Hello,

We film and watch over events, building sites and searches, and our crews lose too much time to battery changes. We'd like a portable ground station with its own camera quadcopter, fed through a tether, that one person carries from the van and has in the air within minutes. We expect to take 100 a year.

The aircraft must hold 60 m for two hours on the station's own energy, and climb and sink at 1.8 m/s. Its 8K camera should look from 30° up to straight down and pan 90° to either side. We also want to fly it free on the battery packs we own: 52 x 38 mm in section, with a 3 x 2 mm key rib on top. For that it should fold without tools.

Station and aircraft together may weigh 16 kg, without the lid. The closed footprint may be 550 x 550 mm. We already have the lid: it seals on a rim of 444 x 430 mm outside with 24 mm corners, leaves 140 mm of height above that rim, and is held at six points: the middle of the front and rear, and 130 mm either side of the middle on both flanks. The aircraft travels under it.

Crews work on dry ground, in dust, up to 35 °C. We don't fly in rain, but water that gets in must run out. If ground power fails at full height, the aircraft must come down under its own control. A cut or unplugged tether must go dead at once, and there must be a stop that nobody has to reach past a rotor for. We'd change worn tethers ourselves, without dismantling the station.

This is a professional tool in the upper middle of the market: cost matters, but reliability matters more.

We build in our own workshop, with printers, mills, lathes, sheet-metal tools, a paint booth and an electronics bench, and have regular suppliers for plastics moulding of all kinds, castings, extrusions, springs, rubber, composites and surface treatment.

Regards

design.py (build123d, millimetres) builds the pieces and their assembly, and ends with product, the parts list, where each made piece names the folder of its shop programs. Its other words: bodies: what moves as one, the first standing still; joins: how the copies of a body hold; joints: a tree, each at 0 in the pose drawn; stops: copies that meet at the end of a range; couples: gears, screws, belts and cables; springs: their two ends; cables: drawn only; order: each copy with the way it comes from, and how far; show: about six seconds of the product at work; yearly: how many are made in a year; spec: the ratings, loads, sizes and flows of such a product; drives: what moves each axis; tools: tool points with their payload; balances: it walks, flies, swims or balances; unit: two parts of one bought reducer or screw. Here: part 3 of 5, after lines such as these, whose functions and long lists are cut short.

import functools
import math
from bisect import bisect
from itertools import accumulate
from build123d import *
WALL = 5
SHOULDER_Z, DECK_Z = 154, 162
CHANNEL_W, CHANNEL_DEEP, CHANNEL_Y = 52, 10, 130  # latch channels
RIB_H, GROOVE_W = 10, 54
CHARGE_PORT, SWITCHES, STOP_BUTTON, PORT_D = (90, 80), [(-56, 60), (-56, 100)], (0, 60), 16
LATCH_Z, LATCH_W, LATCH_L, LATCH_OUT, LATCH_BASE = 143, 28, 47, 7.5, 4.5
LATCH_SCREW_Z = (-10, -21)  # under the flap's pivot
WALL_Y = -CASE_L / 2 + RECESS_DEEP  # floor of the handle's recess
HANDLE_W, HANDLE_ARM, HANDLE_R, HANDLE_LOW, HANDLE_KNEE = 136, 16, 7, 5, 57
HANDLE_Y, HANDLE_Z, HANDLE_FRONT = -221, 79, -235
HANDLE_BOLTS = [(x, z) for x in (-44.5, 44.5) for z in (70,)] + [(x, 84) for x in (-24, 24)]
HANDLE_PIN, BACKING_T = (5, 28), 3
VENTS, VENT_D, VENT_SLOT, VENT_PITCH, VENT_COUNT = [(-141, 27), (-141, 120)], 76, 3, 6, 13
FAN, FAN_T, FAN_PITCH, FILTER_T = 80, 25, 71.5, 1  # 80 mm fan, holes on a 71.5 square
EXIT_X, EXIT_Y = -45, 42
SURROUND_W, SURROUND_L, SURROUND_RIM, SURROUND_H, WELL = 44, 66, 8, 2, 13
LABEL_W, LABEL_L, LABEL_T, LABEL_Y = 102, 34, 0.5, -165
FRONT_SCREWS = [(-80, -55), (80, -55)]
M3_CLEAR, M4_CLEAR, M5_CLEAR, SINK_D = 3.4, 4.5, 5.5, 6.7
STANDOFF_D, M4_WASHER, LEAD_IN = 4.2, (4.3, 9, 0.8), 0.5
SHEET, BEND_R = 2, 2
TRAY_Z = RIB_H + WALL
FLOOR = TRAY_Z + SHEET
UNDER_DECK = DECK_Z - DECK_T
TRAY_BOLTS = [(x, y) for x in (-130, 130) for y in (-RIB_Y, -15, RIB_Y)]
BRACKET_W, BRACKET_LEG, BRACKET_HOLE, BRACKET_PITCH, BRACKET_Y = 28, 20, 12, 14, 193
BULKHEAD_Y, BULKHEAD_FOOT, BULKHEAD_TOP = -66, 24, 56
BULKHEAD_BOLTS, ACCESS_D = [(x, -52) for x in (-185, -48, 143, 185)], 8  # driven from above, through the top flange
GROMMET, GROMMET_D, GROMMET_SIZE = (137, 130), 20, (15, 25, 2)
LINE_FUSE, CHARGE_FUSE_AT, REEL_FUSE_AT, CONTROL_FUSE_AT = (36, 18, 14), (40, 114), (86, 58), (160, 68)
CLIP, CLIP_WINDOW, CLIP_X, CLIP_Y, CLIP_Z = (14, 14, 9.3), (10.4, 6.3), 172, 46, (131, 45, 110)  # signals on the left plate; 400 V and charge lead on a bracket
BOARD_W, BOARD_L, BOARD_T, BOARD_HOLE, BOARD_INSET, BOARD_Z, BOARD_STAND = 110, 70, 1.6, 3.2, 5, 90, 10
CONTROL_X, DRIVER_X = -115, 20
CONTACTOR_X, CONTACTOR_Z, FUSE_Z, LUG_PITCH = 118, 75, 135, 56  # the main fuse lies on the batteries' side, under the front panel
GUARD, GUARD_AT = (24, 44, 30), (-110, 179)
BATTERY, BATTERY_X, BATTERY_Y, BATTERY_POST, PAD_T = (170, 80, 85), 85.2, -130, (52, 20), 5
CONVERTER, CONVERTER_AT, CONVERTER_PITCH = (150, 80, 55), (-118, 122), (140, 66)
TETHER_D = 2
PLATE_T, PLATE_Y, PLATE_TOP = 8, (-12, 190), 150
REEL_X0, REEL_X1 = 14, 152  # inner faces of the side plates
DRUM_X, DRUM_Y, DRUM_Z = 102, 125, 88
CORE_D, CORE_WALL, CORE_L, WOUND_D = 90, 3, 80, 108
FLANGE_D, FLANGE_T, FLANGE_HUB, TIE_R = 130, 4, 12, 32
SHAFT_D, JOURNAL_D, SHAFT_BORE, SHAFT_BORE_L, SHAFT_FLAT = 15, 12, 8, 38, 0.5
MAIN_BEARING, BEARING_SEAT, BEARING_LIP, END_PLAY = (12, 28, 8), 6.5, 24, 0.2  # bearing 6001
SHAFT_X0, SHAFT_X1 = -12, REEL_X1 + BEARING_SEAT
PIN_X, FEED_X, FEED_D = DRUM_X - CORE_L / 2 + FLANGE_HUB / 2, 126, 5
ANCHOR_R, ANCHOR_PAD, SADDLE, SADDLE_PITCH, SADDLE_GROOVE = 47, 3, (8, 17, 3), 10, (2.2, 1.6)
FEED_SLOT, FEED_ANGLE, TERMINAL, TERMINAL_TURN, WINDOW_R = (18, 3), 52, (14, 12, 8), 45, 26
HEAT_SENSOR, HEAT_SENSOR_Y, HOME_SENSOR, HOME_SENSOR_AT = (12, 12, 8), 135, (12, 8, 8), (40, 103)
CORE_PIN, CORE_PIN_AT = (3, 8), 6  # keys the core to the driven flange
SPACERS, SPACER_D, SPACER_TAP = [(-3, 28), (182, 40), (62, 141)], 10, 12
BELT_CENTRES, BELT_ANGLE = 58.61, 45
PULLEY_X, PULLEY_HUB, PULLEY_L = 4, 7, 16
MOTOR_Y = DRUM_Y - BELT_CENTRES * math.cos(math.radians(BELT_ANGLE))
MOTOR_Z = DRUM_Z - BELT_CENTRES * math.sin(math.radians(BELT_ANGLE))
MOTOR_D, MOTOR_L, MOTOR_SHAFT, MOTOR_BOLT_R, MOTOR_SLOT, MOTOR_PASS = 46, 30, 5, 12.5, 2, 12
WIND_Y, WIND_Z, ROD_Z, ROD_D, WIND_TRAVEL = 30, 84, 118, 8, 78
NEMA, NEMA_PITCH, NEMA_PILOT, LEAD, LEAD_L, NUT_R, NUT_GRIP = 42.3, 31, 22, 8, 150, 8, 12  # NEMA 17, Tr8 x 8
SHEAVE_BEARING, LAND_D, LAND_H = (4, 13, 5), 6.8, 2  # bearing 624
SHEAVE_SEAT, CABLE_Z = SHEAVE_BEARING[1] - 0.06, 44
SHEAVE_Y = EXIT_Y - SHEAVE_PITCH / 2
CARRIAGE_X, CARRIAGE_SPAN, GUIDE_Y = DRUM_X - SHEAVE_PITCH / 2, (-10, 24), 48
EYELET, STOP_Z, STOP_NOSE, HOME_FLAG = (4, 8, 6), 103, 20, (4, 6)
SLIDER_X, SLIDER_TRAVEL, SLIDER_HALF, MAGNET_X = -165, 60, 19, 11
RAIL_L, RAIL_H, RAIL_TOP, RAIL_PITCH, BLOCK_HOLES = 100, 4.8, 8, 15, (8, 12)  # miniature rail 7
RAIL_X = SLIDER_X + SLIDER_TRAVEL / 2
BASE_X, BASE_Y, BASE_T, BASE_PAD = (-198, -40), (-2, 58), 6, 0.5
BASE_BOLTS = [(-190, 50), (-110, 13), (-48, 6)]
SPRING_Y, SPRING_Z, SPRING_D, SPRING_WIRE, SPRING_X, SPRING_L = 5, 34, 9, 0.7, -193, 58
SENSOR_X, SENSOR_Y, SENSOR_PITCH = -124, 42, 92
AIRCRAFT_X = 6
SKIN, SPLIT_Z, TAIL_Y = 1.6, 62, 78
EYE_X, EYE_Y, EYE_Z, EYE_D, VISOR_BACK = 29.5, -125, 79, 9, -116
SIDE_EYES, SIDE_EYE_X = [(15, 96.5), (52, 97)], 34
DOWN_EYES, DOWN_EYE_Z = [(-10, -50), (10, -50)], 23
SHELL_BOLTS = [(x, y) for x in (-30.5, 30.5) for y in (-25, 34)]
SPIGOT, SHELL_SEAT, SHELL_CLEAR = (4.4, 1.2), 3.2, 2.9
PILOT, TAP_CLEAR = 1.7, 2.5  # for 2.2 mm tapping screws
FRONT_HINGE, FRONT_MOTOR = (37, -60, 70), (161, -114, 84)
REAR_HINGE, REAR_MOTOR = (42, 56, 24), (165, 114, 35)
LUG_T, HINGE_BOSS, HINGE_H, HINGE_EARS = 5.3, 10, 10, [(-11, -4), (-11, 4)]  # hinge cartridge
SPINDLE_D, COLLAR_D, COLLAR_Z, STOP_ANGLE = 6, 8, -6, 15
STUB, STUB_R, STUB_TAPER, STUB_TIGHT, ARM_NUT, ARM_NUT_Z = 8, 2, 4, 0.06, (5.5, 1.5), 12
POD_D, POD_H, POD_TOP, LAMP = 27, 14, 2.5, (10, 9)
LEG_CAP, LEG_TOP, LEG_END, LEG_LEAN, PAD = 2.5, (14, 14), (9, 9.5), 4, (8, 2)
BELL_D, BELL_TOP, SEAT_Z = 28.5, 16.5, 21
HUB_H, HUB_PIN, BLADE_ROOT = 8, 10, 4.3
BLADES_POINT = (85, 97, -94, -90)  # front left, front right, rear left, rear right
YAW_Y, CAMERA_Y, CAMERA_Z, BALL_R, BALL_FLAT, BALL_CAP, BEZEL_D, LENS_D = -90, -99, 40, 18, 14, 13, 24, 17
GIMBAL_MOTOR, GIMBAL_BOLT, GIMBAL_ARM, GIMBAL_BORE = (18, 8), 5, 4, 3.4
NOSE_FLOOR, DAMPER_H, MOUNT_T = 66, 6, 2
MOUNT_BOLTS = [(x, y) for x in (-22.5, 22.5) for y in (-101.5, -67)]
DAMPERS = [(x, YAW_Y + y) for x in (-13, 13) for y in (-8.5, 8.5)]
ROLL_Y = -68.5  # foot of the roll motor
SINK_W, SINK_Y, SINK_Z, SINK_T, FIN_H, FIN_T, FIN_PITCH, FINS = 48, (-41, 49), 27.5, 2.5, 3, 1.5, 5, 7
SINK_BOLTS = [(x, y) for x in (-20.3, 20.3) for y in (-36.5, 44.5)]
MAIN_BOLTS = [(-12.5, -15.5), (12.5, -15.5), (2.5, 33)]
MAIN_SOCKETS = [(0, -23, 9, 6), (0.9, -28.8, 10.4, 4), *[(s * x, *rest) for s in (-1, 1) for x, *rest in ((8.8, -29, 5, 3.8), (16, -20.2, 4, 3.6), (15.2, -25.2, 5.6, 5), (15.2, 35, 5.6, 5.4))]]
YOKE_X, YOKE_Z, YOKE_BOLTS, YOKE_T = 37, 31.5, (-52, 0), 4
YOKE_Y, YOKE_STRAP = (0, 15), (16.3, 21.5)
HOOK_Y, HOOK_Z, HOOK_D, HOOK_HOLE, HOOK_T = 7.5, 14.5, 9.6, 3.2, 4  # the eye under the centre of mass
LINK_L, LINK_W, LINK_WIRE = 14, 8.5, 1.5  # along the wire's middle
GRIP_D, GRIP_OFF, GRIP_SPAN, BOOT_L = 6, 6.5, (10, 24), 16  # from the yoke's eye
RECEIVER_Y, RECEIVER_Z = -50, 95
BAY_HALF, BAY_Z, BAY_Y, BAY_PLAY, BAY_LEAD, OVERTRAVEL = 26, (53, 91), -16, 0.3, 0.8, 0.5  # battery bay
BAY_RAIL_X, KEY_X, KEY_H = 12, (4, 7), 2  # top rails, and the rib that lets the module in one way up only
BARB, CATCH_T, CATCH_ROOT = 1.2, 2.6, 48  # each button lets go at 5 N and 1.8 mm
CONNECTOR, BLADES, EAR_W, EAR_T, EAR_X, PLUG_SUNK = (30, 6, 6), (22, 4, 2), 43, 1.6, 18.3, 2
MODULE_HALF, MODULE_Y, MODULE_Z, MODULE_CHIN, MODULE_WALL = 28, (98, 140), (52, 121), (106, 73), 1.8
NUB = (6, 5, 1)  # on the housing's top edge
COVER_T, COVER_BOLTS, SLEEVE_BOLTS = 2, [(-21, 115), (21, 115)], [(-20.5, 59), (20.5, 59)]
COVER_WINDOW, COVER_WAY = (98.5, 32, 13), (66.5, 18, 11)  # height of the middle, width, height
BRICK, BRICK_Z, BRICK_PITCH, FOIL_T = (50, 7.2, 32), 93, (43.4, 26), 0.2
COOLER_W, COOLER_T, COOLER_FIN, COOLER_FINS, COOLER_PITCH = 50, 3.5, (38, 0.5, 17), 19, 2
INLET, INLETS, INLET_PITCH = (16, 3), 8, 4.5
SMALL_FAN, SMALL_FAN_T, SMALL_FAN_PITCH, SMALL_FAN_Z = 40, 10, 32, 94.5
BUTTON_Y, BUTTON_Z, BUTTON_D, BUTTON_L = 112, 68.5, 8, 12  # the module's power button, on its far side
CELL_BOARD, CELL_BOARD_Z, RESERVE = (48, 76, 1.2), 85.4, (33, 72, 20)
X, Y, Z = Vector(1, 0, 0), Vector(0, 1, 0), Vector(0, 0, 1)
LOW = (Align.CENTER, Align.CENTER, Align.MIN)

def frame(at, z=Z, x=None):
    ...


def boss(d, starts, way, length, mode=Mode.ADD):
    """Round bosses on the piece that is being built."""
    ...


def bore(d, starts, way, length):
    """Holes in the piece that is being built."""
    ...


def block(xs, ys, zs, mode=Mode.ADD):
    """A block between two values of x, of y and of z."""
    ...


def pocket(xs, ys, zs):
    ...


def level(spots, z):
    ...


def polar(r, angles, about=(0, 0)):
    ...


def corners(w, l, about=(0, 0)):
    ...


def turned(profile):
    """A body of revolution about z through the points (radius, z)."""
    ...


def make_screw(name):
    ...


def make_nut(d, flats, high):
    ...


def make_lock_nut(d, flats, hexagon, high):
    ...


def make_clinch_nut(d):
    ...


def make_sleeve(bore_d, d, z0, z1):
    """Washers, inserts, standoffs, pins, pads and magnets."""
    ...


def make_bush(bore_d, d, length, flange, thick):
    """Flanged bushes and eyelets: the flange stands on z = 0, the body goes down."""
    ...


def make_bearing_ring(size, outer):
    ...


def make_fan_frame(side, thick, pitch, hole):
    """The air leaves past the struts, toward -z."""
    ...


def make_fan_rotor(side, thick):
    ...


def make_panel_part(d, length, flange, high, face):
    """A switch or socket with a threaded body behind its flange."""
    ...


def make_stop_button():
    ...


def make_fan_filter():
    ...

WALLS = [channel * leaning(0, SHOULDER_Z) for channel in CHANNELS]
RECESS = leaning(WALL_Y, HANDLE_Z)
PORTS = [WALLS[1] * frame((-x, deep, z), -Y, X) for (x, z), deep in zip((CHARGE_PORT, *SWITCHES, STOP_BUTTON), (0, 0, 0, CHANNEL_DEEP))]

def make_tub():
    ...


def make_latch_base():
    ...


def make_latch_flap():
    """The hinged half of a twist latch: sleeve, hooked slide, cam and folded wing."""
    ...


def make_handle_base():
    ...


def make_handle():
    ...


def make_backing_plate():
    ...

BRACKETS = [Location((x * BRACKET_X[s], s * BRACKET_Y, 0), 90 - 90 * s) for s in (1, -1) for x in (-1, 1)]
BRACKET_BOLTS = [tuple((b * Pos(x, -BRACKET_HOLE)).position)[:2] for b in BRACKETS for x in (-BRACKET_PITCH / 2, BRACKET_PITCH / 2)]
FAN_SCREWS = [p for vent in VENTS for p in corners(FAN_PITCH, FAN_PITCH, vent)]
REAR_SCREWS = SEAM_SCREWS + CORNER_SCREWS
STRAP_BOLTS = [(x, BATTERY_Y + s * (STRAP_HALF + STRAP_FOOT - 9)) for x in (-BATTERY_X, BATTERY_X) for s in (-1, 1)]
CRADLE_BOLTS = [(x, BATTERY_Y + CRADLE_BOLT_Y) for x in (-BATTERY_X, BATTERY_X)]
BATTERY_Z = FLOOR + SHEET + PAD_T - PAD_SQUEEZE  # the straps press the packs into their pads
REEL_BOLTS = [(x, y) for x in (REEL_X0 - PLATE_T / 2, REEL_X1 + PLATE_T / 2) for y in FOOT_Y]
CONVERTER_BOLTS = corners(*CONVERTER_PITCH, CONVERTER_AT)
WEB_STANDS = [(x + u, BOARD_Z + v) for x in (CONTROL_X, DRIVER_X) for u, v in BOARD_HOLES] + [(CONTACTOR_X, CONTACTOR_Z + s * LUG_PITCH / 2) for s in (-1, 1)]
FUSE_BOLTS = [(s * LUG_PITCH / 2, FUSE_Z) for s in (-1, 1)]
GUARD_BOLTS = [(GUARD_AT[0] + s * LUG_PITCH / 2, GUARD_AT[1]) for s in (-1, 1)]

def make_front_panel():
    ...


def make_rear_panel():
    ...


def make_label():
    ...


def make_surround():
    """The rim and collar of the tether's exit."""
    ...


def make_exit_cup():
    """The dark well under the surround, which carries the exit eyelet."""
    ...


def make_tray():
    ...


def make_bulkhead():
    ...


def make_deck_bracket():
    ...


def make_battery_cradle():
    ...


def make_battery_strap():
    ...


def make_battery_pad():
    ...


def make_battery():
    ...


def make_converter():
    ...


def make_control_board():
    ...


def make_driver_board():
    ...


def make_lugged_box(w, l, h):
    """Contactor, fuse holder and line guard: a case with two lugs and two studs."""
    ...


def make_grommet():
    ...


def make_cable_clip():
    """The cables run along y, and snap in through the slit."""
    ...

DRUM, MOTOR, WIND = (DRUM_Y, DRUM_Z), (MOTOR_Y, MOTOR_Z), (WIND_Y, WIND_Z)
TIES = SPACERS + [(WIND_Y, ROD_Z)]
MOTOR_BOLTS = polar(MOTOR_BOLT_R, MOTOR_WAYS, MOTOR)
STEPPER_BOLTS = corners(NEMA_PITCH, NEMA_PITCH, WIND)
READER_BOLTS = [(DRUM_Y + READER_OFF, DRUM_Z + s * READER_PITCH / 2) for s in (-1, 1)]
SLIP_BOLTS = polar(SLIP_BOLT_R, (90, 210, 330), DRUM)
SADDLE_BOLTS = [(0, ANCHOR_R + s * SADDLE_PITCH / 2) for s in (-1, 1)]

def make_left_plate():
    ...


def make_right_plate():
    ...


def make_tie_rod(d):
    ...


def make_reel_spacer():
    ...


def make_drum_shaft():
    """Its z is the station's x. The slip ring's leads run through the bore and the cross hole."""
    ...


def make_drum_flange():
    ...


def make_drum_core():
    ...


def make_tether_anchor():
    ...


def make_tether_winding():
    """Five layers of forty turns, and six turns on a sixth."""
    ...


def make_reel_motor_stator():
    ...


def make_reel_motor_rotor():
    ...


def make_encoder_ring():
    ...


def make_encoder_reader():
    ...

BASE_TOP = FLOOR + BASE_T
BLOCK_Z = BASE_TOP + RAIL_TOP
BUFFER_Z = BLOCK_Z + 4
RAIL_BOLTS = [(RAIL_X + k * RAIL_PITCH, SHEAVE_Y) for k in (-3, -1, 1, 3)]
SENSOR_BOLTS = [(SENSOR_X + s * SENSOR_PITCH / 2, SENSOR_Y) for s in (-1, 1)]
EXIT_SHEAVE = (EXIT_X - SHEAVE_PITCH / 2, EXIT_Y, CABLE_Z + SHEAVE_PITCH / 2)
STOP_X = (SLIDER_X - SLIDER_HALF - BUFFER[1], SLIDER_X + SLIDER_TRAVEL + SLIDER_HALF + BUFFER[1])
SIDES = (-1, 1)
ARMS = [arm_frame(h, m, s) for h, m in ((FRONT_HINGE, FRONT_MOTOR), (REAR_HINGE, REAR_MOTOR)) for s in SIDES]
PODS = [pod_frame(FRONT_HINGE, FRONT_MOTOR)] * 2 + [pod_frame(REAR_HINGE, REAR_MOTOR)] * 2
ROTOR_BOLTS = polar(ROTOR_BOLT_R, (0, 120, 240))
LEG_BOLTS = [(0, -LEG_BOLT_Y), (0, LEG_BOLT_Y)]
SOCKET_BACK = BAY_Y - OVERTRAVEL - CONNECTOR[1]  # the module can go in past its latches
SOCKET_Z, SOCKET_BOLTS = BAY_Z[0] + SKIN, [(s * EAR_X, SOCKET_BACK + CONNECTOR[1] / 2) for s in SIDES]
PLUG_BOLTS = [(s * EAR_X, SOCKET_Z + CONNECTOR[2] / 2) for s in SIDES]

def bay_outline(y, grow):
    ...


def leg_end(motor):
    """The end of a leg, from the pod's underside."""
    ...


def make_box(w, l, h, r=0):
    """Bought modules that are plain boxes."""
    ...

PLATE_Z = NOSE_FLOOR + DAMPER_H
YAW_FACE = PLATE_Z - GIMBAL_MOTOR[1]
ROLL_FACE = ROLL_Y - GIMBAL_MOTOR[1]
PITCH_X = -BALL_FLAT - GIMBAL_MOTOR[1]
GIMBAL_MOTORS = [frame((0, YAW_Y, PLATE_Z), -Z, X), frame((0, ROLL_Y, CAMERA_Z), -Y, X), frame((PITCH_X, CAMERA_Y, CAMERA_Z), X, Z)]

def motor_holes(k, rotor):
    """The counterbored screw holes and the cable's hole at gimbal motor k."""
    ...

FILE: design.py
def make_yaw_arm():
    top, low, back = YAW_FACE - 1.5, YAW_FACE - GIMBAL_ARM, ROLL_Y + GIMBAL_ARM
    with BuildPart() as part:
        with BuildSketch(Plane.YZ) as side:
            Polygon((YAW_Y, top), (YAW_Y, low), (ROLL_Y, low), (ROLL_Y, CAMERA_Z), (back, CAMERA_Z), (back, top), align=None)
            fillet([v for v in side.vertices() if v.X > back - 0.1 and v.Y > low], 9)
            fillet([v for v in side.vertices() if abs(v.X - ROLL_Y) < 0.1 and abs(v.Y - low) < 0.1], 7)
        extrude(amount=6.5, both=True)
        boss(GIMBAL_MOTOR[0], [(0, YAW_Y, low)], Z, GIMBAL_ARM)
        boss(GIMBAL_MOTOR[0] + 1, [(0, ROLL_Y, CAMERA_Z)], Y, GIMBAL_ARM)
        motor_holes(0, True)
        motor_holes(1, False)
    return part.part


def make_roll_arm():
    out, front = PITCH_X - GIMBAL_ARM, ROLL_FACE - GIMBAL_ARM
    with BuildPart() as part:
        with BuildSketch(Plane.XY.offset(CAMERA_Z)) as plan:
            Polygon((0, ROLL_FACE - 0.5), (out + 0.5, ROLL_FACE - 0.5), (out + 0.5, CAMERA_Y), (PITCH_X - 0.3, CAMERA_Y), (PITCH_X - 0.3, front), (0, front), align=None)
            fillet([v for v in plan.vertices() if v.X < out + 1 and v.Y > front], 11)
            fillet([v for v in plan.vertices() if abs(v.X - PITCH_X) < 0.5 and abs(v.Y - front) < 0.1], 8)
        extrude(amount=6.5, both=True)
        boss(GIMBAL_MOTOR[0], [(0, ROLL_FACE, CAMERA_Z)], -Y, GIMBAL_ARM)
        with Locations(frame((PITCH_X, CAMERA_Y, CAMERA_Z), -X)):
            add(turned([(0, 0), (10, 0), (10, GIMBAL_ARM - 1.2), (8.8, GIMBAL_ARM), (0, GIMBAL_ARM)]))
        motor_holes(1, True)
        pocket((-0.9, 0.9), (front, front + 2.6), (CAMERA_Z, CAMERA_Z + 10))  # groove for the camera's cable
        motor_holes(2, False)
    return part.part


def make_camera_shell():
    """About the camera's middle."""
    with BuildPart() as room:
        Sphere(BALL_R - 1.5)
        pocket((-30, 2 - BALL_FLAT), (-30, 30), (-30, 30))
    with BuildPart() as shell:
        Sphere(BALL_R)
        with Locations(frame((0, 0, 0), -Y, X)):
            add(turned([(0, 8), (BEZEL_D / 2 + 0.6, 8), (BEZEL_D / 2, BALL_R - 2.5), (BEZEL_D / 2 - 2, BALL_R - 0.4), (0, BALL_R - 0.4)]))
        add(room.part, mode=Mode.SUBTRACT)
        pocket((-30, -BALL_FLAT), (-30, 30), (-30, 30))
        pocket((BALL_CAP, 30), (-30, 30), (-30, 30))
        bore(LENS_D + 0.1, [(0, 0, 0)], -Y, 20)
        bore(1.9, [(-BALL_FLAT, 0, s * GIMBAL_BOLT) for s in SIDES], X, 2)
        bore(GIMBAL_BORE, [(-BALL_FLAT, 0, 0)], X, 2)
    return shell.part


def make_camera_cap():
    rim, mouth = math.sqrt(BALL_R ** 2 - BALL_CAP ** 2), math.sqrt((BALL_R - 1.5) ** 2 - BALL_CAP ** 2) - 0.15
    return turned([(mouth - 1.2, -1.5), (mouth, -1.5), (mouth, 0), (rim, 0), (rim - 2, 2), (rim - 5, 3.4), (0, 3.4), (0, 1.8), (mouth - 3, 1.8), (mouth - 1.2, 0.3)])


def make_camera_module():
    return turned([(0, -3), (LENS_D / 2, -3), (LENS_D / 2, BALL_R), (LENS_D / 2 - 1.2, BALL_R), (LENS_D / 2 - 2, BALL_R - 1), (3.5, BALL_R - 1), (2, BALL_R - 0.4), (0, BALL_R - 0.2)])


# ---------------------------------------------------------------- belly and air module
def make_belly_sink():
    """Fins up, as it is milled."""
    with BuildPart() as sink:
        block((-SINK_W / 2, SINK_W / 2), SINK_Y, (0, SINK_T))
        with Locations((0, sum(SINK_Y) / 2, SINK_T)):
            with GridLocations(FIN_PITCH, 0, FINS, 1):
                Box(FIN_T, SINK_Y[1] - SINK_Y[0], FIN_H, align=LOW)
        bore(TAP_CLEAR, level(SINK_BOLTS, 0), Z, SINK_T)
        bore(2, [(-x, y, 0) for x, y in MAIN_BOLTS], Z, SINK_T)
    return sink.part


def make_flight_controller():
    with BuildPart() as board:
        block((-18, 18), (-31, 39), (1.5, 2.7))
        block((-14, 14), (-18, 26), (0, 1.5))
        block((-13, 13), (-12, 8), (2.7, 6))
        for x, y, w, l in MAIN_SOCKETS:
            with Locations((x, y, 2.7)):
                Box(w, l, 2.5, align=LOW)
                Box(w - 0.6, l - 0.6, 2.5, align=LOW, mode=Mode.SUBTRACT)
            pocket((x - 0.5, x + 0.5), (y, y + l / 2), (3.7, 5.2))  # keyway
        block((-13, 13), (12, 26), (2.7, 8))
        boss(4.5, level(MAIN_BOLTS, 0), Z, 1.5)
        bore(2.3, level(MAIN_BOLTS, 0), Z, 3)
    return board.part


def make_tether_yoke():
    """Two side bars and a strap under the belly. The tether's grip hangs from its eye, so that the plug carries no load; a snatch of 100 N bends the strap with 29 MPa."""
    front, (y0, y1), (low, high) = YOKE_BOLTS[0], YOKE_Y, YOKE_STRAP
    with BuildPart() as yoke:
        with BuildSketch(Plane.XZ.offset(-y0)):
            half = [(YOKE_X, YOKE_Z), (YOKE_X, YOKE_Z - 3.5), (26, high), (0, high), (0, low), (28, low), (YOKE_X + YOKE_T, YOKE_Z - 3.5), (YOKE_X + YOKE_T, YOKE_Z)]
            Polygon(*half[:3], *[(-x, z) for x, z in half[2::-1]], *[(-x, z) for x, z in half[:4:-1]], *half[5:], align=None)
        extrude(amount=y1 - y0, dir=Y)
        for s in SIDES:
            with BuildSketch(Plane.YZ.offset(s * YOKE_X)):
                with Locations(((front + y1 + 1.5) / 2, YOKE_Z)):
                    RectangleRounded(y1 + 1.5 - front, 7, 1.5)
                with Locations((front, YOKE_Z - 1)):
                    Circle(7)
            extrude(amount=s * YOKE_T)
            bore(TAP_CLEAR, [(s * YOKE_X, y, YOKE_Z) for y in YOKE_BOLTS], X * s, YOKE_T)
            bore(4.6, [(s * (YOKE_X + 2), y, YOKE_Z) for y in YOKE_BOLTS], X * s, YOKE_T)
        with BuildSketch(Plane.XY.offset(HOOK_Z)):
            with Locations((0, HOOK_Y + (HOOK_D + HOOK_HOLE) / 4)):
                RectangleRounded(HOOK_T, (HOOK_D - HOOK_HOLE) / 2, 1.2)
        revolve(axis=Axis((0, HOOK_Y, HOOK_Z), X))
    return yoke.part


def make_tether_link():
    """About the yoke's eye. It swings with the pull, so that the tether leaves its grip straight."""
    r = LINK_W / 2
    with BuildPart() as link:
        with BuildSketch(Plane.XZ.offset(r)):
            with Locations((r, 0), (-r, 0)):
                Circle(LINK_WIRE / 2)
        extrude(amount=LINK_L - LINK_W)
        for y, way in ((-r, Z), (r - LINK_L, -Z)):
            with BuildSketch(Plane.XZ.offset(-y)):
                with Locations((r, 0)):
                    Circle(LINK_WIRE / 2)
            revolve(axis=Axis((0, y, 0), way), revolution_arc=180)
    return link.part


def make_tether_grip():
    """About the yoke's eye: a sleeve with an eye of its own, and a boot toward the station."""
    (near, far), r, eye = GRIP_SPAN, GRIP_D / 2, 0.2 - LINK_L
    with BuildPart() as grip:
        with Locations(frame((0, 0, -GRIP_OFF), -Y)):
            add(turned([(0, near), (r, near), (r, far), (1.5, far + BOOT_L), (0, far + BOOT_L)]))
        with BuildSketch(Plane.YZ):
            Polygon((eye + 3, 0), (eye - 3, 0), (2 - far, -GRIP_OFF), (eye + 3, -GRIP_OFF), align=None)
            with Locations((eye, 0)):
                Circle(3.2)
                Circle(LINK_WIRE / 2 + 0.25, mode=Mode.SUBTRACT)
        extrude(amount=1.5, both=True)
        bore(TETHER_D, [(0, 0, -GRIP_OFF)], -Y, far + BOOT_L)
    return grip.part


COVER_Y = MODULE_Y[0] + COVER_T
COOLER_Y = COVER_Y + BRICK[1] + FOIL_T
COOLER_L = (COOLER_FINS - 1) * COOLER_PITCH + COOLER_FIN[1]
BRICK_BOLTS = corners(*BRICK_PITCH, (0, BRICK_Z))
BUTTON = frame((MODULE_HALF, BUTTON_Y, BUTTON_Z), X, Y)
CHIN = Vector(0, MODULE_CHIN[1] - MODULE_Z[0], MODULE_CHIN[0] - MODULE_Y[1]).normalized()
SOCKET = frame((0, (MODULE_CHIN[0] + MODULE_Y[1]) / 2, (MODULE_Z[0] + MODULE_CHIN[1]) / 2), CHIN, X)
SMALL_FAN_BOLTS = [(s * SMALL_FAN_PITCH / 2, SMALL_FAN_Z + s * SMALL_FAN_PITCH / 2) for s in SIDES]


def make_module_sleeve():
    end, catch, barb, (w, l, t) = MODULE_Y[0], TAIL_Y - 4.1, BAY_HALF + BAY_PLAY + BARB, CELL_BOARD
    with BuildPart() as sleeve:
        extrude(bay_outline(BAY_Y, 0), amount=end - BAY_Y, dir=Y)
        chamfer(sleeve.edges().group_by(Axis.Y)[0], BAY_LEAD)
        with BuildSketch(Plane.YZ.offset(KEY_X[0])):
            Polygon((BAY_Y + 2, BAY_Z[1]), (TAIL_Y, BAY_Z[1]), (TAIL_Y, BAY_Z[1] + KEY_H), (BAY_Y + 3, BAY_Z[1] + KEY_H), align=None)
        extrude(amount=KEY_X[1] - KEY_X[0], dir=X)
        extrude(bay_outline(BAY_Y + SKIN, -SKIN), amount=end - BAY_Y, dir=Y, mode=Mode.SUBTRACT)
        for s in SIDES:  # the plug's ears are screwed to these
            block((s * (CONNECTOR[0] / 2 + 0.15), s * (BAY_HALF - 1)), (BAY_Y + 1, BAY_Y + 11), (SOCKET_Z, SOCKET_Z + CONNECTOR[2] + 1.5))
        pocket((-EAR_W / 2 - 0.15, EAR_W / 2 + 0.15), (BAY_Y, BAY_Y + PLUG_SUNK + EAR_T), (SOCKET_Z, SOCKET_Z + CONNECTOR[2] + 0.15))
        bore(PILOT, [(x, BAY_Y, z) for x, z in PLUG_BOLTS], Y, 9.5)
        boss(6, [(x, end, z) for x, z in SLEEVE_BOLTS], -Y, 10)
        for s in SIDES:
            block((s * 20.5, s * BAY_HALF), (end - 10, end), (57.5, 60.5))
            block((s * (w / 2 - 1.5), s * (BAY_HALF - 1)), (end - l - 2.5, end), (CELL_BOARD_Z - t - 1.5, CELL_BOARD_Z + 2.5))
            pocket((s * 20, s * (w / 2 + 0.2)), (end - l - 0.4, end), (CELL_BOARD_Z - t - 0.15, CELL_BOARD_Z + 0.15))
            block((s * (BAY_HALF - CATCH_T), s * (BAY_HALF - 1)), (CATCH_ROOT - 10, end - 11), (62, 82))
            for z in (64, 79):  # the latch arm is cut free on three sides
                pocket((s * 22, s * 30), (CATCH_ROOT, end - 11), (z, z + 1))
            pocket((s * 22, s * 30), (end - 12, end - 11), (64, 80))
            with BuildSketch(Plane.XY.offset(65)):
                Polygon((s * 25, catch - 5), (s * BAY_HALF, catch - 5), (s * barb, catch - 0.6), (s * barb, catch), (s * 25, catch), align=None)
                with Locations((s * 28.5, TAIL_Y + 4.2)):
                    RectangleRounded(7, 7.4, 1.5)
            extrude(amount=14, dir=Z)
        bore(PILOT, [(x, end, z) for x, z in SLEEVE_BOLTS], -Y, 8.5)
    return sleeve.part


def module_form(t):
    """The module's housing, moved in by t."""
    (y0, y1), (z0, z1) = MODULE_Y, MODULE_Z
    with BuildPart() as form:
        with BuildSketch(Plane.YZ):
            Polygon((y0 - t, z0), (MODULE_CHIN[0], z0), (y1, MODULE_CHIN[1]), (y1, z1), (y0 - t, z1), align=None)
            if t:
                offset(amount=-t, kind=Kind.INTERSECTION)
        extrude(amount=MODULE_HALF - t, both=True)
        if not t:
            fillet([e for e in form.edges() if e.center().Y > y0 + 1], 2)
    return form.part

def make_module_housing():
    back = MODULE_Y[1]
    with BuildPart() as room:
        add(module_form(MODULE_WALL))
        bore(6, [(x, COVER_Y, z) for x, z in COVER_BOLTS], Y, 12)
        for x, z in COVER_BOLTS:
            pocket((x - 1.5, x + 1.5), (COVER_Y, COVER_Y + 12), (z, MODULE_Z[1]))
        bore(7.6, [(x, COVER_Y, z) for x, z in SLEEVE_BOLTS], Y, 40)
    with BuildPart() as housing:
        add(module_form(0))
        add(room.part, mode=Mode.SUBTRACT)
        block((-NUB[0] / 2, NUB[0] / 2), (MODULE_Y[0], MODULE_Y[0] + NUB[1]), (MODULE_Z[1], MODULE_Z[1] + NUB[2]))
        bore(PILOT, [(x, COVER_Y, z) for x, z in COVER_BOLTS], Y, 7)
        bore(TAP_CLEAR, [(x, COVER_Y, z) for x, z in SLEEVE_BOLTS], Y, 5)
        bore(4.8, [(x, COVER_Y + 3.5, z) for x, z in SLEEVE_BOLTS], Y, 40)
        bore(M3_CLEAR, [(x, back, z) for x, z in SMALL_FAN_BOLTS], -Y, MODULE_WALL)
        bore(8.3, [SOCKET.position], -CHIN, 3)
        bore(BUTTON_D + 0.3, [BUTTON.position], -X, MODULE_WALL)
        with BuildSketch(Plane.XZ.offset(-back)):  # the fan's outlet
            for k in range(INLETS):
                v = (k - (INLETS - 1) / 2) * INLET_PITCH
                with Locations((0, SMALL_FAN_Z + v)):
                    SlotOverall(round(2 * math.sqrt((SMALL_FAN / 2 - 1) ** 2 - v * v)), INLET[1])
        extrude(amount=MODULE_WALL, mode=Mode.SUBTRACT)
        with BuildSketch(Plane.YZ):  # inlets beside the fins
            with Locations((COOLER_Y + COOLER_T + INLET[0] / 2, BRICK_Z)):
                with GridLocations(0, INLET_PITCH, 1, INLETS):
                    SlotOverall(*INLET)
        extrude(amount=MODULE_HALF, both=True, mode=Mode.SUBTRACT)
    return housing.part


def make_module_cover():
    """It lies flat: its y is the aircraft's z."""
    gap = MODULE_WALL + 0.2
    with BuildPart() as cover:
        with BuildSketch():
            with Locations((0, sum(MODULE_Z) / 2)):
                RectangleRounded(2 * (MODULE_HALF - gap), MODULE_Z[1] - MODULE_Z[0] - 2 * gap - 0.4, 1)
            for z, w, h in (COVER_WINDOW, COVER_WAY):
                with Locations((0, z)):
                    RectangleRounded(w, h, 2, mode=Mode.SUBTRACT)
            with Locations(*COVER_BOLTS, *SLEEVE_BOLTS):
                Circle(TAP_CLEAR / 2, mode=Mode.SUBTRACT)
            with Locations(*BRICK_BOLTS):
                Circle(1.4, mode=Mode.SUBTRACT)
        extrude(amount=COVER_T)
    return cover.part


def make_brick_layer(thick):
    """The converter brick, and the foil on its base plate."""
    with BuildPart() as layer:
        Box(BRICK[0], BRICK[2], thick, align=LOW)
        bore(2.8, level(corners(*BRICK_PITCH), 0), Z, thick)
    return layer.part


def make_module_sink():
    """Fins up, as it is skived."""
    with BuildPart() as sink:
        Box(COOLER_W, COOLER_L, COOLER_T, align=LOW)
        with Locations((0, 0, COOLER_T)):
            with GridLocations(0, COOLER_PITCH, 1, COOLER_FINS):
                Box(*COOLER_FIN, align=LOW)
        bore(2.5, level(corners(*BRICK_PITCH), 0), Z, COOLER_T)
    return sink.part


def make_battery_plug():
    (w, l, h), (wide, long, thick) = CONNECTOR, BLADES
    with BuildPart() as plug:
        block((-w / 2, w / 2), (0, l), (0, h))
        block((-wide / 2, wide / 2), (0, -long), ((h - thick) / 2, (h + thick) / 2))
        chamfer(plug.edges().group_by(Axis.Y)[0], 0.6)
        block((-EAR_W / 2, EAR_W / 2), (PLUG_SUNK, PLUG_SUNK + EAR_T), (0, h))
        bore(TAP_CLEAR, [(s * EAR_X, 0, h / 2) for s in SIDES], Y, l)
    return plug.part


def make_battery_socket():
    (w, l, h), (wide, long, thick) = CONNECTOR, BLADES
    with BuildPart() as socket:
        block((1 - w / 2, w / 2 - 1), (0, l), (0, h))
        pocket((-wide / 2, wide / 2), (l, l - long), ((h - thick) / 2, (h + thick) / 2))
        chamfer(socket.faces().sort_by(Axis.Y)[-1].inner_wires()[0].edges(), BAY_LEAD)
        for s in SIDES:
            block((s * (w / 2 - 1), s * EAR_W / 2), (0, l), (0, EAR_T))
        bore(TAP_CLEAR, [(s * EAR_X, l / 2, 0) for s in SIDES], Z, EAR_T)
    return socket.part


def make_battery_board():
    return make_box(*CELL_BOARD)


# ================================================================ where each copy stands
def seats(points, way=Z):
    """Places with z along way: for a screw, the way that its head points."""
    return [frame(p, way) for p in points]


def across(x, spots):
    """Places in the reel, z along its axes."""
    return [frame((x, y, z), X, Y) for y, z in spots]


def on_plate(x, spots, way):
    return seats([(x, y, z) for y, z in spots], way)


def on_wall(y, spots, way):
    return seats([(x, y, z) for x, z in spots], way)


def within(places, inner):
    return [p * q for p in places for q in inner]


HERE = [Location()]
AIR = [Pos(AIRCRAFT_X, 0, DECK_Z)]
LATCHES = within(WALLS, [Pos(0, CHANNEL_DEEP, LATCH_Z)])
OUT0, OUT1 = REEL_X0 - PLATE_T, REEL_X1 + PLATE_T
DRUM_X0, DRUM_X1 = DRUM_X - CORE_L / 2, DRUM_X + CORE_L / 2
TIE_SPOTS = polar(TIE_R, (30, 150, 270), DRUM)
SHEAVES = [frame((CARRIAGE_X, SHEAVE_Y, CABLE_Z), -Z), frame((SLIDER_X, SHEAVE_Y, CABLE_Z)), frame(EXIT_SHEAVE, -Y)]
SHEAVE_FACE = SHEAVE_BEARING[2] / 2
WEB_Y = BULKHEAD_Y + BOARD_STAND
ROOTS = within(AIR, ARMS)
SEATS = [root * pod for root, pod in zip(ROOTS, PODS)]
SPINDLES = [Location(tuple(seat.position), angle) for seat, angle in zip(SEATS, BLADES_POINT)]
HUBS = within(SPINDLES, [Pos(0, 0, SEAT_Z)])
BLADE_PINS = [Pos(0, s * HUB_PIN, HUB_H / 2) for s in SIDES]
LEGS = within(SEATS, [Pos(0, 0, -POD_H)])
GIMBALS = within(AIR, GIMBAL_MOTORS)
CAMERA = (0, CAMERA_Y, CAMERA_Z)
SMALL_FAN_AT = within(AIR, [frame((0, MODULE_Y[1] - MODULE_WALL, SMALL_FAN_Z), -Y, X)])
LEFT_HAND, RIGHT_HAND = (1, 2), (0, 3)
FLANGE = across(DRUM_X0 - FLANGE_T, [DRUM])
FAN_Z = UNDER_DECK - FILTER_T - FAN_T
HOOK = within(AIR, [Pos(0, HOOK_Y, HOOK_Z)])

PLACES = {
    "Tub": HERE, "Latch base": LATCHES, "Latch flap": LATCHES,
    "Latch washer": within(LATCHES, seats([(0, WALL, z) for z in LATCH_SCREW_Z], Y)),
    "Latch screw": within(LATCHES, seats([(0, WALL + M4_WASHER[2], z) for z in LATCH_SCREW_Z], Y)),
    "Handle base": [RECESS], "Handle": [RECESS],
    "Handle pin": [RECESS * frame((s * HANDLE_W / 2, HANDLE_Y, HANDLE_Z), -X * s) for s in SIDES],
    "Handle insert": within([RECESS], on_wall(WALL_Y, HANDLE_BOLTS, Y)),
    "Backing plate": [RECESS * frame((0, WALL_Y + WALL, 0), Y, -X)],
    "Handle screw": within([RECESS], on_wall(WALL_Y + WALL + BACKING_T, HANDLE_BOLTS, Y)),
    "Charge socket": PORTS[:1], "Switch": PORTS[1:3], "Stop button": PORTS[3:],
    "Panel nut": within(PORTS, [frame((0, 0, -WALL), -Z)]),
    "Tray": HERE, "Bulkhead": HERE, "Deck bracket": BRACKETS,
    "Tray nut": seats(level(TRAY_BOLTS, FLOOR)),
    "Tray washer": seats(level(TRAY_BOLTS, RIB_H - 1)),
    "Tray screw": seats(level(TRAY_BOLTS, RIB_H - 1), -Z),
    "Strap nut": seats(level(CRADLE_BOLTS + STRAP_BOLTS, TRAY_Z), -Z),
    "Strap screw": seats(level(CRADLE_BOLTS + STRAP_BOLTS, FLOOR + SHEET)),
    "Foot nut": seats(level(BULKHEAD_BOLTS, TRAY_Z), -Z) + seats(level(BRACKET_BOLTS, FLOOR + SHEET)),
    "Foot screw": seats(level(BULKHEAD_BOLTS, FLOOR + SHEET)) + seats(level(BRACKET_BOLTS, TRAY_Z), -Z),
    "Deck nut": seats(level(FRONT_SCREWS + REAR_SCREWS, UNDER_DECK - SHEET), -Z),
    "Deck screw": seats(level(FRONT_SCREWS + REAR_SCREWS, DECK_Z)),
    "Base standoff": seats(level(BASE_BOLTS, TRAY_Z)),
    "Base screw": seats(level(BASE_BOLTS, BASE_TOP + BASE_PAD)),
    "Standoff": seats(level(CONVERTER_BOLTS + GUARD_BOLTS, TRAY_Z)) + on_wall(BULKHEAD_Y, WEB_STANDS, Y),
    "Converter": [Pos(*CONVERTER_AT, TRAY_Z + BOARD_STAND)],
    "Line guard": [Location((*GUARD_AT, TRAY_Z + BOARD_STAND), 90)],
    "Converter screw": seats(level(CONVERTER_BOLTS + GUARD_BOLTS, TRAY_Z + BOARD_STAND + 2)),
    "Control board": [frame((CONTROL_X, WEB_Y, BOARD_Z), Y, -X)],
    "Driver board": [frame((DRIVER_X, WEB_Y, BOARD_Z), Y, -X)],
    "Contactor": [frame((CONTACTOR_X, WEB_Y, CONTACTOR_Z), Y, -X)],
    "Fuse holder": [frame((0, BULKHEAD_Y, FUSE_Z), -Y, Z)], "Fuse nut": on_wall(BULKHEAD_Y + SHEET, FUSE_BOLTS, Y),
    "Board screw": on_wall(WEB_Y + BOARD_T, WEB_STANDS[:8], Y) + on_wall(WEB_Y + 2, WEB_STANDS[8:], Y) + on_wall(BULKHEAD_Y - 2, FUSE_BOLTS, -Y),
    "Grommet": on_wall(BULKHEAD_Y + SHEET, [GROMMET], Y),
    "Charge fuse": [Pos(CHARGE_FUSE_AT[0], BULKHEAD_Y - LINE_FUSE[1] / 2, CHARGE_FUSE_AT[1] - LINE_FUSE[2] / 2)],
    **{name: [frame((x - LINE_FUSE[2] / 2, BULKHEAD_Y + SHEET + LINE_FUSE[1] / 2, z), X, Z)] for name, (x, z) in (("Reel fuse", REEL_FUSE_AT), ("Control fuse", CONTROL_FUSE_AT))},
    "Cable clip": [frame((REEL_X0, CLIP_Y, CLIP_Z[0]), X, Z), *[frame((CLIP_X, BRACKET_Y, z), Y, Z) for z in CLIP_Z[1:]]],
    "Battery cradle": [Pos(0, BATTERY_Y, FLOOR)],
    "Battery pad": [Pos(s * BATTERY_X, BATTERY_Y, FLOOR + SHEET) for s in SIDES],
    "Battery": [Pos(s * BATTERY_X, BATTERY_Y, BATTERY_Z) for s in SIDES],
    "Battery strap": [Pos(s * BATTERY_X, BATTERY_Y, FLOOR) for s in SIDES],
    "Front panel": [Pos(0, 0, UNDER_DECK)], "Rear panel": [Pos(0, 0, UNDER_DECK)],
    "Label": [Pos(0, LABEL_Y, DECK_Z)],
    "Surround": [Pos(EXIT_X, EXIT_Y, DECK_Z)], "Exit cup": [Pos(EXIT_X, EXIT_Y, UNDER_DECK)],
    "Eyelet": [Pos(EXIT_X, EXIT_Y, UNDER_DECK - WELL + EYELET[2]), frame((DRUM_X, GUIDE_Y + EYELET[2], CABLE_Z), Y)],
    "Fan filter": [Pos(*vent, FAN_Z + FAN_T) for vent in VENTS],
    "Fan frame": [Pos(*vent, FAN_Z) for vent in VENTS], "Fan rotor": [Pos(*vent, FAN_Z) for vent in VENTS],
    "Fan screw": seats(level(FAN_SCREWS, DECK_Z)),
    "Fan nut": seats(level(FAN_SCREWS, FAN_Z + FAN_T - 4), -Z),
    # reel
    "Left plate": across(OUT0, [(0, 0)]), "Right plate": across(REEL_X1, [(0, 0)]),
    "Reel spacer": across(REEL_X0, SPACERS), "Guide rod": across(REEL_X0, TIES[-1:]),
    "Reel screw": on_plate(OUT0, TIES, -X) + on_plate(OUT1, TIES, X),
    "Reel foot screw": seats(level(REEL_BOLTS, TRAY_Z), -Z),
    "Drum bearing outer": across(REEL_X0 - BEARING_SEAT, [DRUM]) + across(SHAFT_X1 - MAIN_BEARING[2], [DRUM]),
    "Drum bearing inner": across(REEL_X0 - BEARING_SEAT, [DRUM]) + across(SHAFT_X1 - MAIN_BEARING[2], [DRUM]),
    "Drum shaft": across(0, [DRUM]),
    "Drum flange": FLANGE + [frame((DRUM_X1 + FLANGE_T, *DRUM), -X, -Y)],
    "Drum core": across(DRUM_X0, [DRUM]), "Tether winding": across(DRUM_X0, [DRUM]),
    "Tether anchor": within(FLANGE, [frame((0, ANCHOR_R, -ANCHOR_PAD), -Z, X)]), "Anchor insert": within(FLANGE, seats(level(SADDLE_BOLTS, -ANCHOR_PAD), -Z)),
    "Anchor screw": within(FLANGE, seats(level(SADDLE_BOLTS, -ANCHOR_PAD - SADDLE[2]), -Z)),
    "Tether terminal": within(FLANGE, [Rot(0, 0, TERMINAL_TURN) * frame((0, ANCHOR_R, 0), -Z, X)]),
    "Winding sensor": [Pos(DRUM_X, HEAT_SENSOR_Y, FLOOR)], "Home sensor": [Pos(REEL_X0 + HOME_SENSOR[0] / 2, *HOME_SENSOR_AT)],
    "Shaft bush": [Pos(FEED_X, DRUM_Y, DRUM_Z + SHAFT_D / 2)], "Tie sleeve": across(DRUM_X0, TIE_SPOTS),
    "Drum pin": [Pos(PIN_X, DRUM_Y, DRUM_Z - 13)], "Core pin": [Pos(DRUM_X0 + CORE_PIN_AT, DRUM_Y, DRUM_Z - CORE_D / 2 + 0.2)],
    "Tie screw": on_plate(DRUM_X1 + FLANGE_T, TIE_SPOTS, X), "Tie nut": on_plate(DRUM_X0 - FLANGE_T, TIE_SPOTS, -X),
    "Encoder ring": across(REEL_X0 + 2, [DRUM]), "Encoder reader": across(REEL_X0, [DRUM]),
    "Reader screw": on_plate(REEL_X0 + 10, READER_BOLTS, X),
    "Set screw": [Pos(REEL_X0 + 16, DRUM_Y, DRUM_Z + SHAFT_D / 2 + 5), Pos(PULLEY_X - PULLEY_HUB / 2, DRUM_Y, DRUM_Z + JOURNAL_D / 2 - SHAFT_FLAT + 5), Pos(PULLEY_X - PULLEY_HUB / 2, MOTOR_Y, MOTOR_Z + MOTOR_SHAFT / 2 - SHAFT_FLAT + 5)],
    "Reel motor stator": across(REEL_X0, [MOTOR]), "Reel motor rotor": across(REEL_X0, [MOTOR]),
    "Reel motor screw": on_plate(OUT0, MOTOR_BOLTS, -X),
    "Drum pulley": across(PULLEY_X, [DRUM]), "Motor pulley": across(PULLEY_X, [MOTOR]),
    "Belt": within(across(PULLEY_X - (PULLEY_HUB + PULLEY_L) / 2, [MOTOR]), [Rot(0, 0, BELT_ANGLE)]),
    "Slip ring case": across(OUT1, [DRUM]), "Slip ring rotor": across(OUT1, [DRUM]),
    "Slip ring screw": on_plate(OUT1 + 2.5, SLIP_BOLTS, X),
    "Stepper": across(OUT0, [WIND]), "Lead screw": across(OUT0, [WIND]), "Lead nut": across(CARRIAGE_X + CARRIAGE_SPAN[0], [WIND]),
    "Stepper screw": on_plate(REEL_X0, STEPPER_BOLTS, X),
    "Carriage": [Pos(CARRIAGE_X, 0, 0)],
    "Carriage screw": on_plate(CARRIAGE_X + CARRIAGE_SPAN[0] + NUT_GRIP, polar(NUT_R, (0, 180), WIND), X),
    "Carriage nut": on_plate(CARRIAGE_X + CARRIAGE_SPAN[0] - 3.5, polar(NUT_R, (0, 180), WIND), -X),
    "Rod bush": [frame((CARRIAGE_X + x, WIND_Y, ROD_Z), X * s) for x, s in zip(CARRIAGE_SPAN, SIDES)] + on_plate(OUT1, [WIND], X),
    "Cable pulley": within(SHEAVES, [Rot(180, 0, 0)]),
    "Pulley bearing outer": within(SHEAVES, [Pos(0, 0, -SHEAVE_FACE)]), "Pulley bearing inner": within(SHEAVES, [Pos(0, 0, -SHEAVE_FACE)]),
    "Pulley insert": within(SHEAVES, [Pos(0, 0, -SHEAVE_FACE)]), "Pulley screw": within(SHEAVES, [Pos(0, 0, SHEAVE_FACE)]),
    "Tension base": HERE, "Rail": [Pos(RAIL_X, SHEAVE_Y, BASE_TOP)], "Rail block": [Pos(SLIDER_X, SHEAVE_Y, BASE_TOP)],
    "Rail insert": seats(level(RAIL_BOLTS, BASE_TOP)), "Rail screw": seats(level(RAIL_BOLTS, BASE_TOP + RAIL_H - 2.3)),
    "Slider": [Pos(SLIDER_X, SHEAVE_Y, 0)],
    "Slider screw": seats(level(corners(*BLOCK_HOLES, (SLIDER_X, SHEAVE_Y)), BLOCK_Z + 2.8)),
    "Slider magnet": [frame((SLIDER_X + MAGNET_X, SHEAVE_Y + 6, BUFFER_Z + 0.25), Y)],
    "Buffer": [frame((x, SHEAVE_Y, BUFFER_Z), X * s) for x, s in zip(STOP_X, SIDES)] + [frame((x, WIND_Y, STOP_Z), X * s) for x, s in zip((REEL_X0, REEL_X1), SIDES)],
    "Position sensor": [Pos(SENSOR_X, SENSOR_Y, BASE_TOP)], "Sensor screw": seats(level(SENSOR_BOLTS, BASE_TOP + 2)),
    "Tension spring": [frame((SPRING_X, SPRING_Y, SPRING_Z), X)],
    # aircraft
    "Upper shell": AIR, "Lower shell": AIR, "Bay liner": AIR, "Visor": AIR, "Scoop grille": AIR, "Tether yoke": AIR,
    "Shell screw": within(AIR, seats(level(SHELL_BOLTS, SPLIT_Z - SHELL_SEAT), -Z)),
    "Yoke screw": within(AIR, [frame((s * (YOKE_X + 2), y, YOKE_Z), X * s) for s in SIDES for y in YOKE_BOLTS]),
    "Vision camera": within(AIR, [*seats([(s * EYE_X, EYE_Y, EYE_Z) for s in SIDES], -Y), *[frame((s * SIDE_EYE_X, y, z), X * s) for s in SIDES for y, z in SIDE_EYES], *seats(level(DOWN_EYES, DOWN_EYE_Z), -Z)]),
    "Satellite receiver": within(AIR, [frame((0, RECEIVER_Y, RECEIVER_Z), -Z, X)]),
    "Belly sink": within(AIR, [frame((0, 0, SINK_Z), -Z, -X)]),
    "Belly screw": within(AIR, seats(level(SINK_BOLTS, SINK_Z - SINK_T), -Z)),
    "Flight controller": within(AIR, [Pos(0, 0, SINK_Z)]),
    "Controller screw": within(AIR, seats(level(MAIN_BOLTS, SINK_Z + 2.7))),
    "Battery socket": within(AIR, [Pos(0, SOCKET_BACK, SOCKET_Z)]), "Socket screw": within(AIR, seats(level(SOCKET_BOLTS, SOCKET_Z + EAR_T))),
    "Front arm": ROOTS[:2], "Rear arm": ROOTS[2:],
    "Left hinge base": [ROOTS[k] for k in LEFT_HAND], "Left hinge barrel": [ROOTS[k] for k in LEFT_HAND],
    "Right hinge base": [ROOTS[k] for k in RIGHT_HAND], "Right hinge barrel": [ROOTS[k] for k in RIGHT_HAND],
    "Hinge screw": within(ROOTS, seats(level(HINGE_EARS, -LUG_T - 1.2), -Z)),
    "Arm screw": within(ROOTS, [frame((0, 0, COLLAR_Z), -Z)]), "Arm nut": within(ROOTS, [Pos(0, 0, ARM_NUT_Z)]),
    "Rotor stator": SEATS, "Rotor bell": SPINDLES, "Rotor cap": SPINDLES,
    "Rotor screw": within(SEATS, seats(level(ROTOR_BOLTS, -POD_TOP), -Z)),
    "Left propeller hub": [HUBS[k] for k in LEFT_HAND], "Left blade": within([HUBS[k] for k in LEFT_HAND], BLADE_PINS),
    "Right propeller hub": [HUBS[k] for k in RIGHT_HAND], "Right blade": within([HUBS[k] for k in RIGHT_HAND], BLADE_PINS),
    "Propeller screw": within(HUBS, [Pos(0, 0, HUB_H - 1.8)]),
    "Front lamp": SEATS[:2], "Rear lamp": SEATS[2:], "Front leg": LEGS[:2], "Rear leg": LEGS[2:],
    "Leg screw": within(LEGS, seats(level(LEG_BOLTS, -LEG_CAP), -Z)),
    "Leg pad": within(LEGS[:2], [Pos(leg_end(FRONT_MOTOR))]) + within(LEGS[2:], [Pos(leg_end(REAR_MOTOR))]),
    "Antenna": within(LEGS[:2], [Pos(-2.5, 0, -52)]),
    "Gimbal mount": within(AIR, [Pos(0, 0, NOSE_FLOOR - MOUNT_T)]),
    "Mount screw": within(AIR, seats(level(MOUNT_BOLTS, NOSE_FLOOR - MOUNT_T), -Z)),
    "Damper": within(AIR, seats(level(DAMPERS, NOSE_FLOOR))),
    "Gimbal plate": within(AIR, [Pos(0, 0, PLATE_Z)]), "Gimbal bush": within(AIR, [Pos(0, YAW_Y, PLATE_Z + MOUNT_T)]),
    "Gimbal stator": GIMBALS, "Gimbal rotor": GIMBALS,
    "Gimbal screw": within(GIMBALS, [frame((s * GIMBAL_BOLT, 0, z), way) for z, way in ((-2, -Z), (GIMBAL_MOTOR[1] + 2, Z)) for s in SIDES]),
    "Yaw arm": AIR, "Roll arm": AIR,
    "Camera shell": within(AIR, [Pos(CAMERA)]), "Camera module": within(AIR, [frame(CAMERA, -Y)]),
    "Camera cap": within(AIR, [frame((BALL_CAP, CAMERA_Y, CAMERA_Z), X)]),
    # air module
    "Module sleeve": AIR, "Module cover": within(AIR, [frame((0, COVER_Y, 0), -Y, X)]), "Module housing": AIR,
    "Battery plug": within(AIR, [Pos(0, BAY_Y, SOCKET_Z)]), "Plug screw": within(AIR, on_wall(BAY_Y + PLUG_SUNK, PLUG_BOLTS, -Y)),
    "Reserve pack": within(AIR, [Pos(0, BAY_Y + 12 + RESERVE[1] / 2, BAY_Z[0] + SKIN)]),
    "Battery board": within(AIR, [frame((0, MODULE_Y[0] - CELL_BOARD[1] / 2 - 0.2, CELL_BOARD_Z), -Z, -X)]),
    "Converter brick": within(AIR, [frame((0, COVER_Y, BRICK_Z), Y, -X)]),
    "Thermal foil": within(AIR, [frame((0, COOLER_Y - FOIL_T, BRICK_Z), Y, -X)]),
    "Module sink": within(AIR, [frame((0, COOLER_Y, BRICK_Z), Y, -X)]),
    "Sink screw": within(AIR, on_wall(MODULE_Y[0], BRICK_BOLTS, -Y)),
    "Cover screw": within(AIR, on_wall(MODULE_Y[0], COVER_BOLTS, -Y)),
    "Sleeve screw": within(AIR, on_wall(COVER_Y + 3.5, SLEEVE_BOLTS, Y)),
    "Module fan frame": SMALL_FAN_AT, "Module fan rotor": SMALL_FAN_AT,
    "Module fan screw": within(AIR, on_wall(MODULE_Y[1], SMALL_FAN_BOLTS, Y)),
    "Module button": within(AIR, [BUTTON]),
    "Tether socket": within(AIR, [SOCKET]), "Socket nut": within(AIR, [place * frame((0, 0, -MODULE_WALL), -Z, X) for place in (SOCKET, BUTTON)]),
    "Tether plug": within(AIR, [SOCKET * Pos(0, 0, 1.5)]), "Tether link": HOOK, "Tether grip": HOOK,
}

# Screws in tapped metal on the reel, the rotors and the gimbal, and the arms' screws, are set with thread lock; the other nuts on screws have nylon inserts.
SCREWS = {
    "Latch screw": "ISO7380 M4x10", "Handle screw": "ISO7380 M5x16", "Tray screw": "ISO7380 M5x10", "Strap screw": "ISO7380 M4x8", "Foot screw": "ISO7380 M3x6",
    "Deck screw": "ISO10642 M3x8", "Base screw": "ISO7380 M3x6", "Converter screw": "ISO7380 M3x6", "Board screw": "ISO7380 M3x6", "Fan screw": "ISO10642 M3x16",
    "Reel screw": "ISO7380 M4x16", "Reel foot screw": "ISO7380 M4x10", "Tie screw": "ISO4762 M4x95", "Reader screw": "ISO4762 M3x16", "Reel motor screw": "ISO7380 M3x12",
    "Slip ring screw": "ISO7380 M3x8", "Stepper screw": "ISO4762 M3x12", "Carriage screw": "ISO4762 M3x20", "Pulley screw": "ISO4762 M4x10", "Rail screw": "ISO4762 M2x6",
    "Slider screw": "ISO4762 M2x5", "Sensor screw": "TAPPING 2.2x6.5", "Shell screw": "TAPPING 2.2x8", "Yoke screw": "TAPPING 2.2x6.5", "Belly screw": "TAPPING 2.2x8",
    "Controller screw": "ISO4762 M2x5", "Hinge screw": "TAPPING 2.2x6.5", "Rotor screw": "ISO4762 M2.5x5", "Propeller screw": "ISO7380 M3x8", "Leg screw": "TAPPING 2.2x8",
    "Mount screw": "TAPPING 2.2x6.5", "Gimbal screw": "ISO4762 M1.6x4", "Sink screw": "ISO7380 M2.5x14", "Cover screw": "TAPPING 2.2x8", "Sleeve screw": "TAPPING 2.2x13",
    "Module fan screw": "TAPPING 2.9x6.5", "Anchor screw": "ISO7380 M3x8", "Arm screw": "ISO7380 M3x20", "Socket screw": "TAPPING 2.2x6.5", "Plug screw": "TAPPING 2.2x6.5",
}


def copies(name, piece=None):
    return [place * (piece or make_screw(SCREWS[name])) for place in PLACES[name]]


if __name__ == "__main__":
    assembly = Compound(children=[
        *copies("Tub", make_tub()),  # Tub
        *copies("Latch base", make_latch_base()),  # Latch base
        *copies("Latch flap", make_latch_flap()),  # Latch flap
        *copies("Latch washer", make_sleeve(*M4_WASHER[:2], 0, M4_WASHER[2])),  # Latch washer
        *copies("Latch screw"),  # Latch screw
        *copies("Handle base", make_handle_base()),  # Handle base
        *copies("Handle", make_handle()),  # Handle
        *copies("Handle pin", make_sleeve(3.2, HANDLE_PIN[0], 0, HANDLE_PIN[1])),  # Handle pin
        *copies("Handle insert", make_sleeve(5, 6, -7, 0)),  # Handle insert
        *copies("Backing plate", make_backing_plate()),  # Backing plate
        *copies("Handle screw"),  # Handle screw
        *copies("Charge socket", make_panel_part(PORT_D, 16, 22, 4, 13)),  # Charge socket
        *copies("Stop button", make_stop_button()),  # Stop button
        *copies("Panel nut", make_nut(PORT_D, 19, 3)),  # Panel nut
        *copies("Tray", make_tray()),  # Tray
        *copies("Bulkhead", make_bulkhead()),  # Bulkhead
        *copies("Deck bracket", make_deck_bracket()),  # Deck bracket
        *copies("Tray nut", make_clinch_nut(5)),  # Tray nut
        *copies("Tray washer", make_sleeve(5.3, 10, 0, 1)),  # Tray washer
        *copies("Tray screw"),  # Tray screw
        *copies("Strap nut", make_clinch_nut(4)),  # Strap nut
        *copies("Strap screw"),  # Strap screw
        *copies("Foot nut", make_clinch_nut(3)),  # Foot nut
        *copies("Foot screw"),  # Foot screw
        *copies("Deck nut", make_clinch_nut(3)),  # Deck nut
        *copies("Deck screw"),  # Deck screw
        *copies("Base standoff", make_sleeve(3, STANDOFF_D, 0, SHEET + BASE_T)),  # Base standoff
        *copies("Base screw"),  # Base screw
        *copies("Standoff", make_sleeve(3, STANDOFF_D, 0, BOARD_STAND)),  # Standoff
        *copies("Converter", make_converter()),  # Converter
        *copies("Line guard", make_lugged_box(*GUARD)),  # Line guard
        *copies("Converter screw"),  # Converter screw
        *copies("Control board", make_control_board()),  # Control board
        *copies("Driver board", make_driver_board()),  # Driver board
        *copies("Contactor", make_lugged_box(30, 44, 32)),  # Contactor
        *copies("Fuse holder", make_lugged_box(22, 44, 14)),  # Fuse holder
        *copies("Fuse nut", make_clinch_nut(3)),  # Fuse nut
        *copies("Board screw"),  # Board screw
        *copies("Grommet", make_grommet()),  # Grommet
        *copies("Charge fuse", make_box(*LINE_FUSE, 2)),  # Charge fuse
        *copies("Reel fuse", make_box(*LINE_FUSE, 2)),  # Reel fuse
        *copies("Control fuse", make_box(*LINE_FUSE, 2)),  # Control fuse
        *copies("Cable clip", make_cable_clip()),  # Cable clip
        *copies("Battery cradle", make_battery_cradle()),  # Battery cradle

        *copies("Battery pad", make_battery_pad()),  # Battery pad
        *copies("Battery", make_battery()),  # Battery
        *copies("Battery strap", make_battery_strap()),  # Battery strap
        *copies("Front panel", make_front_panel()),  # Front panel
        *copies("Rear panel", make_rear_panel()),  # Rear panel
        *copies("Label", make_label()),  # Label
        *copies("Surround", make_surround()),  # Surround
        *copies("Exit cup", make_exit_cup()),  # Exit cup
        *copies("Eyelet", make_bush(*EYELET, 11, 1.5)),  # Eyelet
        *copies("Switch", make_panel_part(PORT_D, 26, 18, 2, 12)),  # Switch
        *copies("Fan filter", make_fan_filter()),  # Fan filter
        *copies("Fan frame", make_fan_frame(FAN, FAN_T, FAN_PITCH, 4.3)),  # Fan frame
        *copies("Fan rotor", make_fan_rotor(FAN, FAN_T)),  # Fan rotor
        *copies("Fan screw"),  # Fan screw
        *copies("Fan nut", make_lock_nut(3, 5.5, 2.4, 4)),  # Fan nut
        *copies("Left plate", make_left_plate()),  # Left plate
        *copies("Right plate", make_right_plate()),  # Right plate
        *copies("Reel spacer", make_reel_spacer()),  # Reel spacer
        *copies("Guide rod", make_tie_rod(ROD_D)),  # Guide rod
        *copies("Reel screw"),  # Reel screw
        *copies("Reel foot screw"),  # Reel foot screw
        *copies("Drum bearing outer", make_bearing_ring(MAIN_BEARING, True)),  # Drum bearing outer
        *copies("Drum bearing inner", make_bearing_ring(MAIN_BEARING, False)),  # Drum bearing inner
        *copies("Drum shaft", make_drum_shaft()),  # Drum shaft
        *copies("Drum flange", make_drum_flange()),  # Drum flange
        *copies("Drum core", make_drum_core()),  # Drum core
        *copies("Tether winding", make_tether_winding()),  # Tether winding
        *copies("Tether anchor", make_tether_anchor()),  # Tether anchor
        *copies("Anchor insert", make_sleeve(3, 4, -4, 0)),  # Anchor insert
        *copies("Anchor screw"),  # Anchor screw
        *copies("Tether terminal", make_box(*TERMINAL)),  # Tether terminal
        *copies("Winding sensor", make_box(*HEAT_SENSOR)),  # Winding sensor
        *copies("Home sensor", make_box(*HOME_SENSOR)),  # Home sensor
        *copies("Shaft bush", make_bush(3.6, FEED_D, 4, 7, 1)),  # Shaft bush
        *copies("Tie sleeve", make_sleeve(4.3, 8, 0, CORE_L)),  # Tie sleeve
        *copies("Drum pin", make_sleeve(1.9, 3, 0, 26)),  # Drum pin
        *copies("Core pin", make_sleeve(1.9, CORE_PIN[0], 0, CORE_PIN[1])),  # Core pin
        *copies("Tie screw"),  # Tie screw
        *copies("Tie nut", make_lock_nut(4, 7, 3.2, 5)),  # Tie nut
        *copies("Encoder ring", make_encoder_ring()),  # Encoder ring
        *copies("Encoder reader", make_encoder_reader()),  # Encoder reader
        *copies("Reader screw"),  # Reader screw
        *copies("Set screw", make_sleeve(0, 3, -5, 0)),  # Set screw
        *copies("Reel motor stator", make_reel_motor_stator()),  # Reel motor stator
        *copies("Reel motor rotor", make_reel_motor_rotor()),  # Reel motor rotor
        *copies("Reel motor screw"),  # Reel motor screw
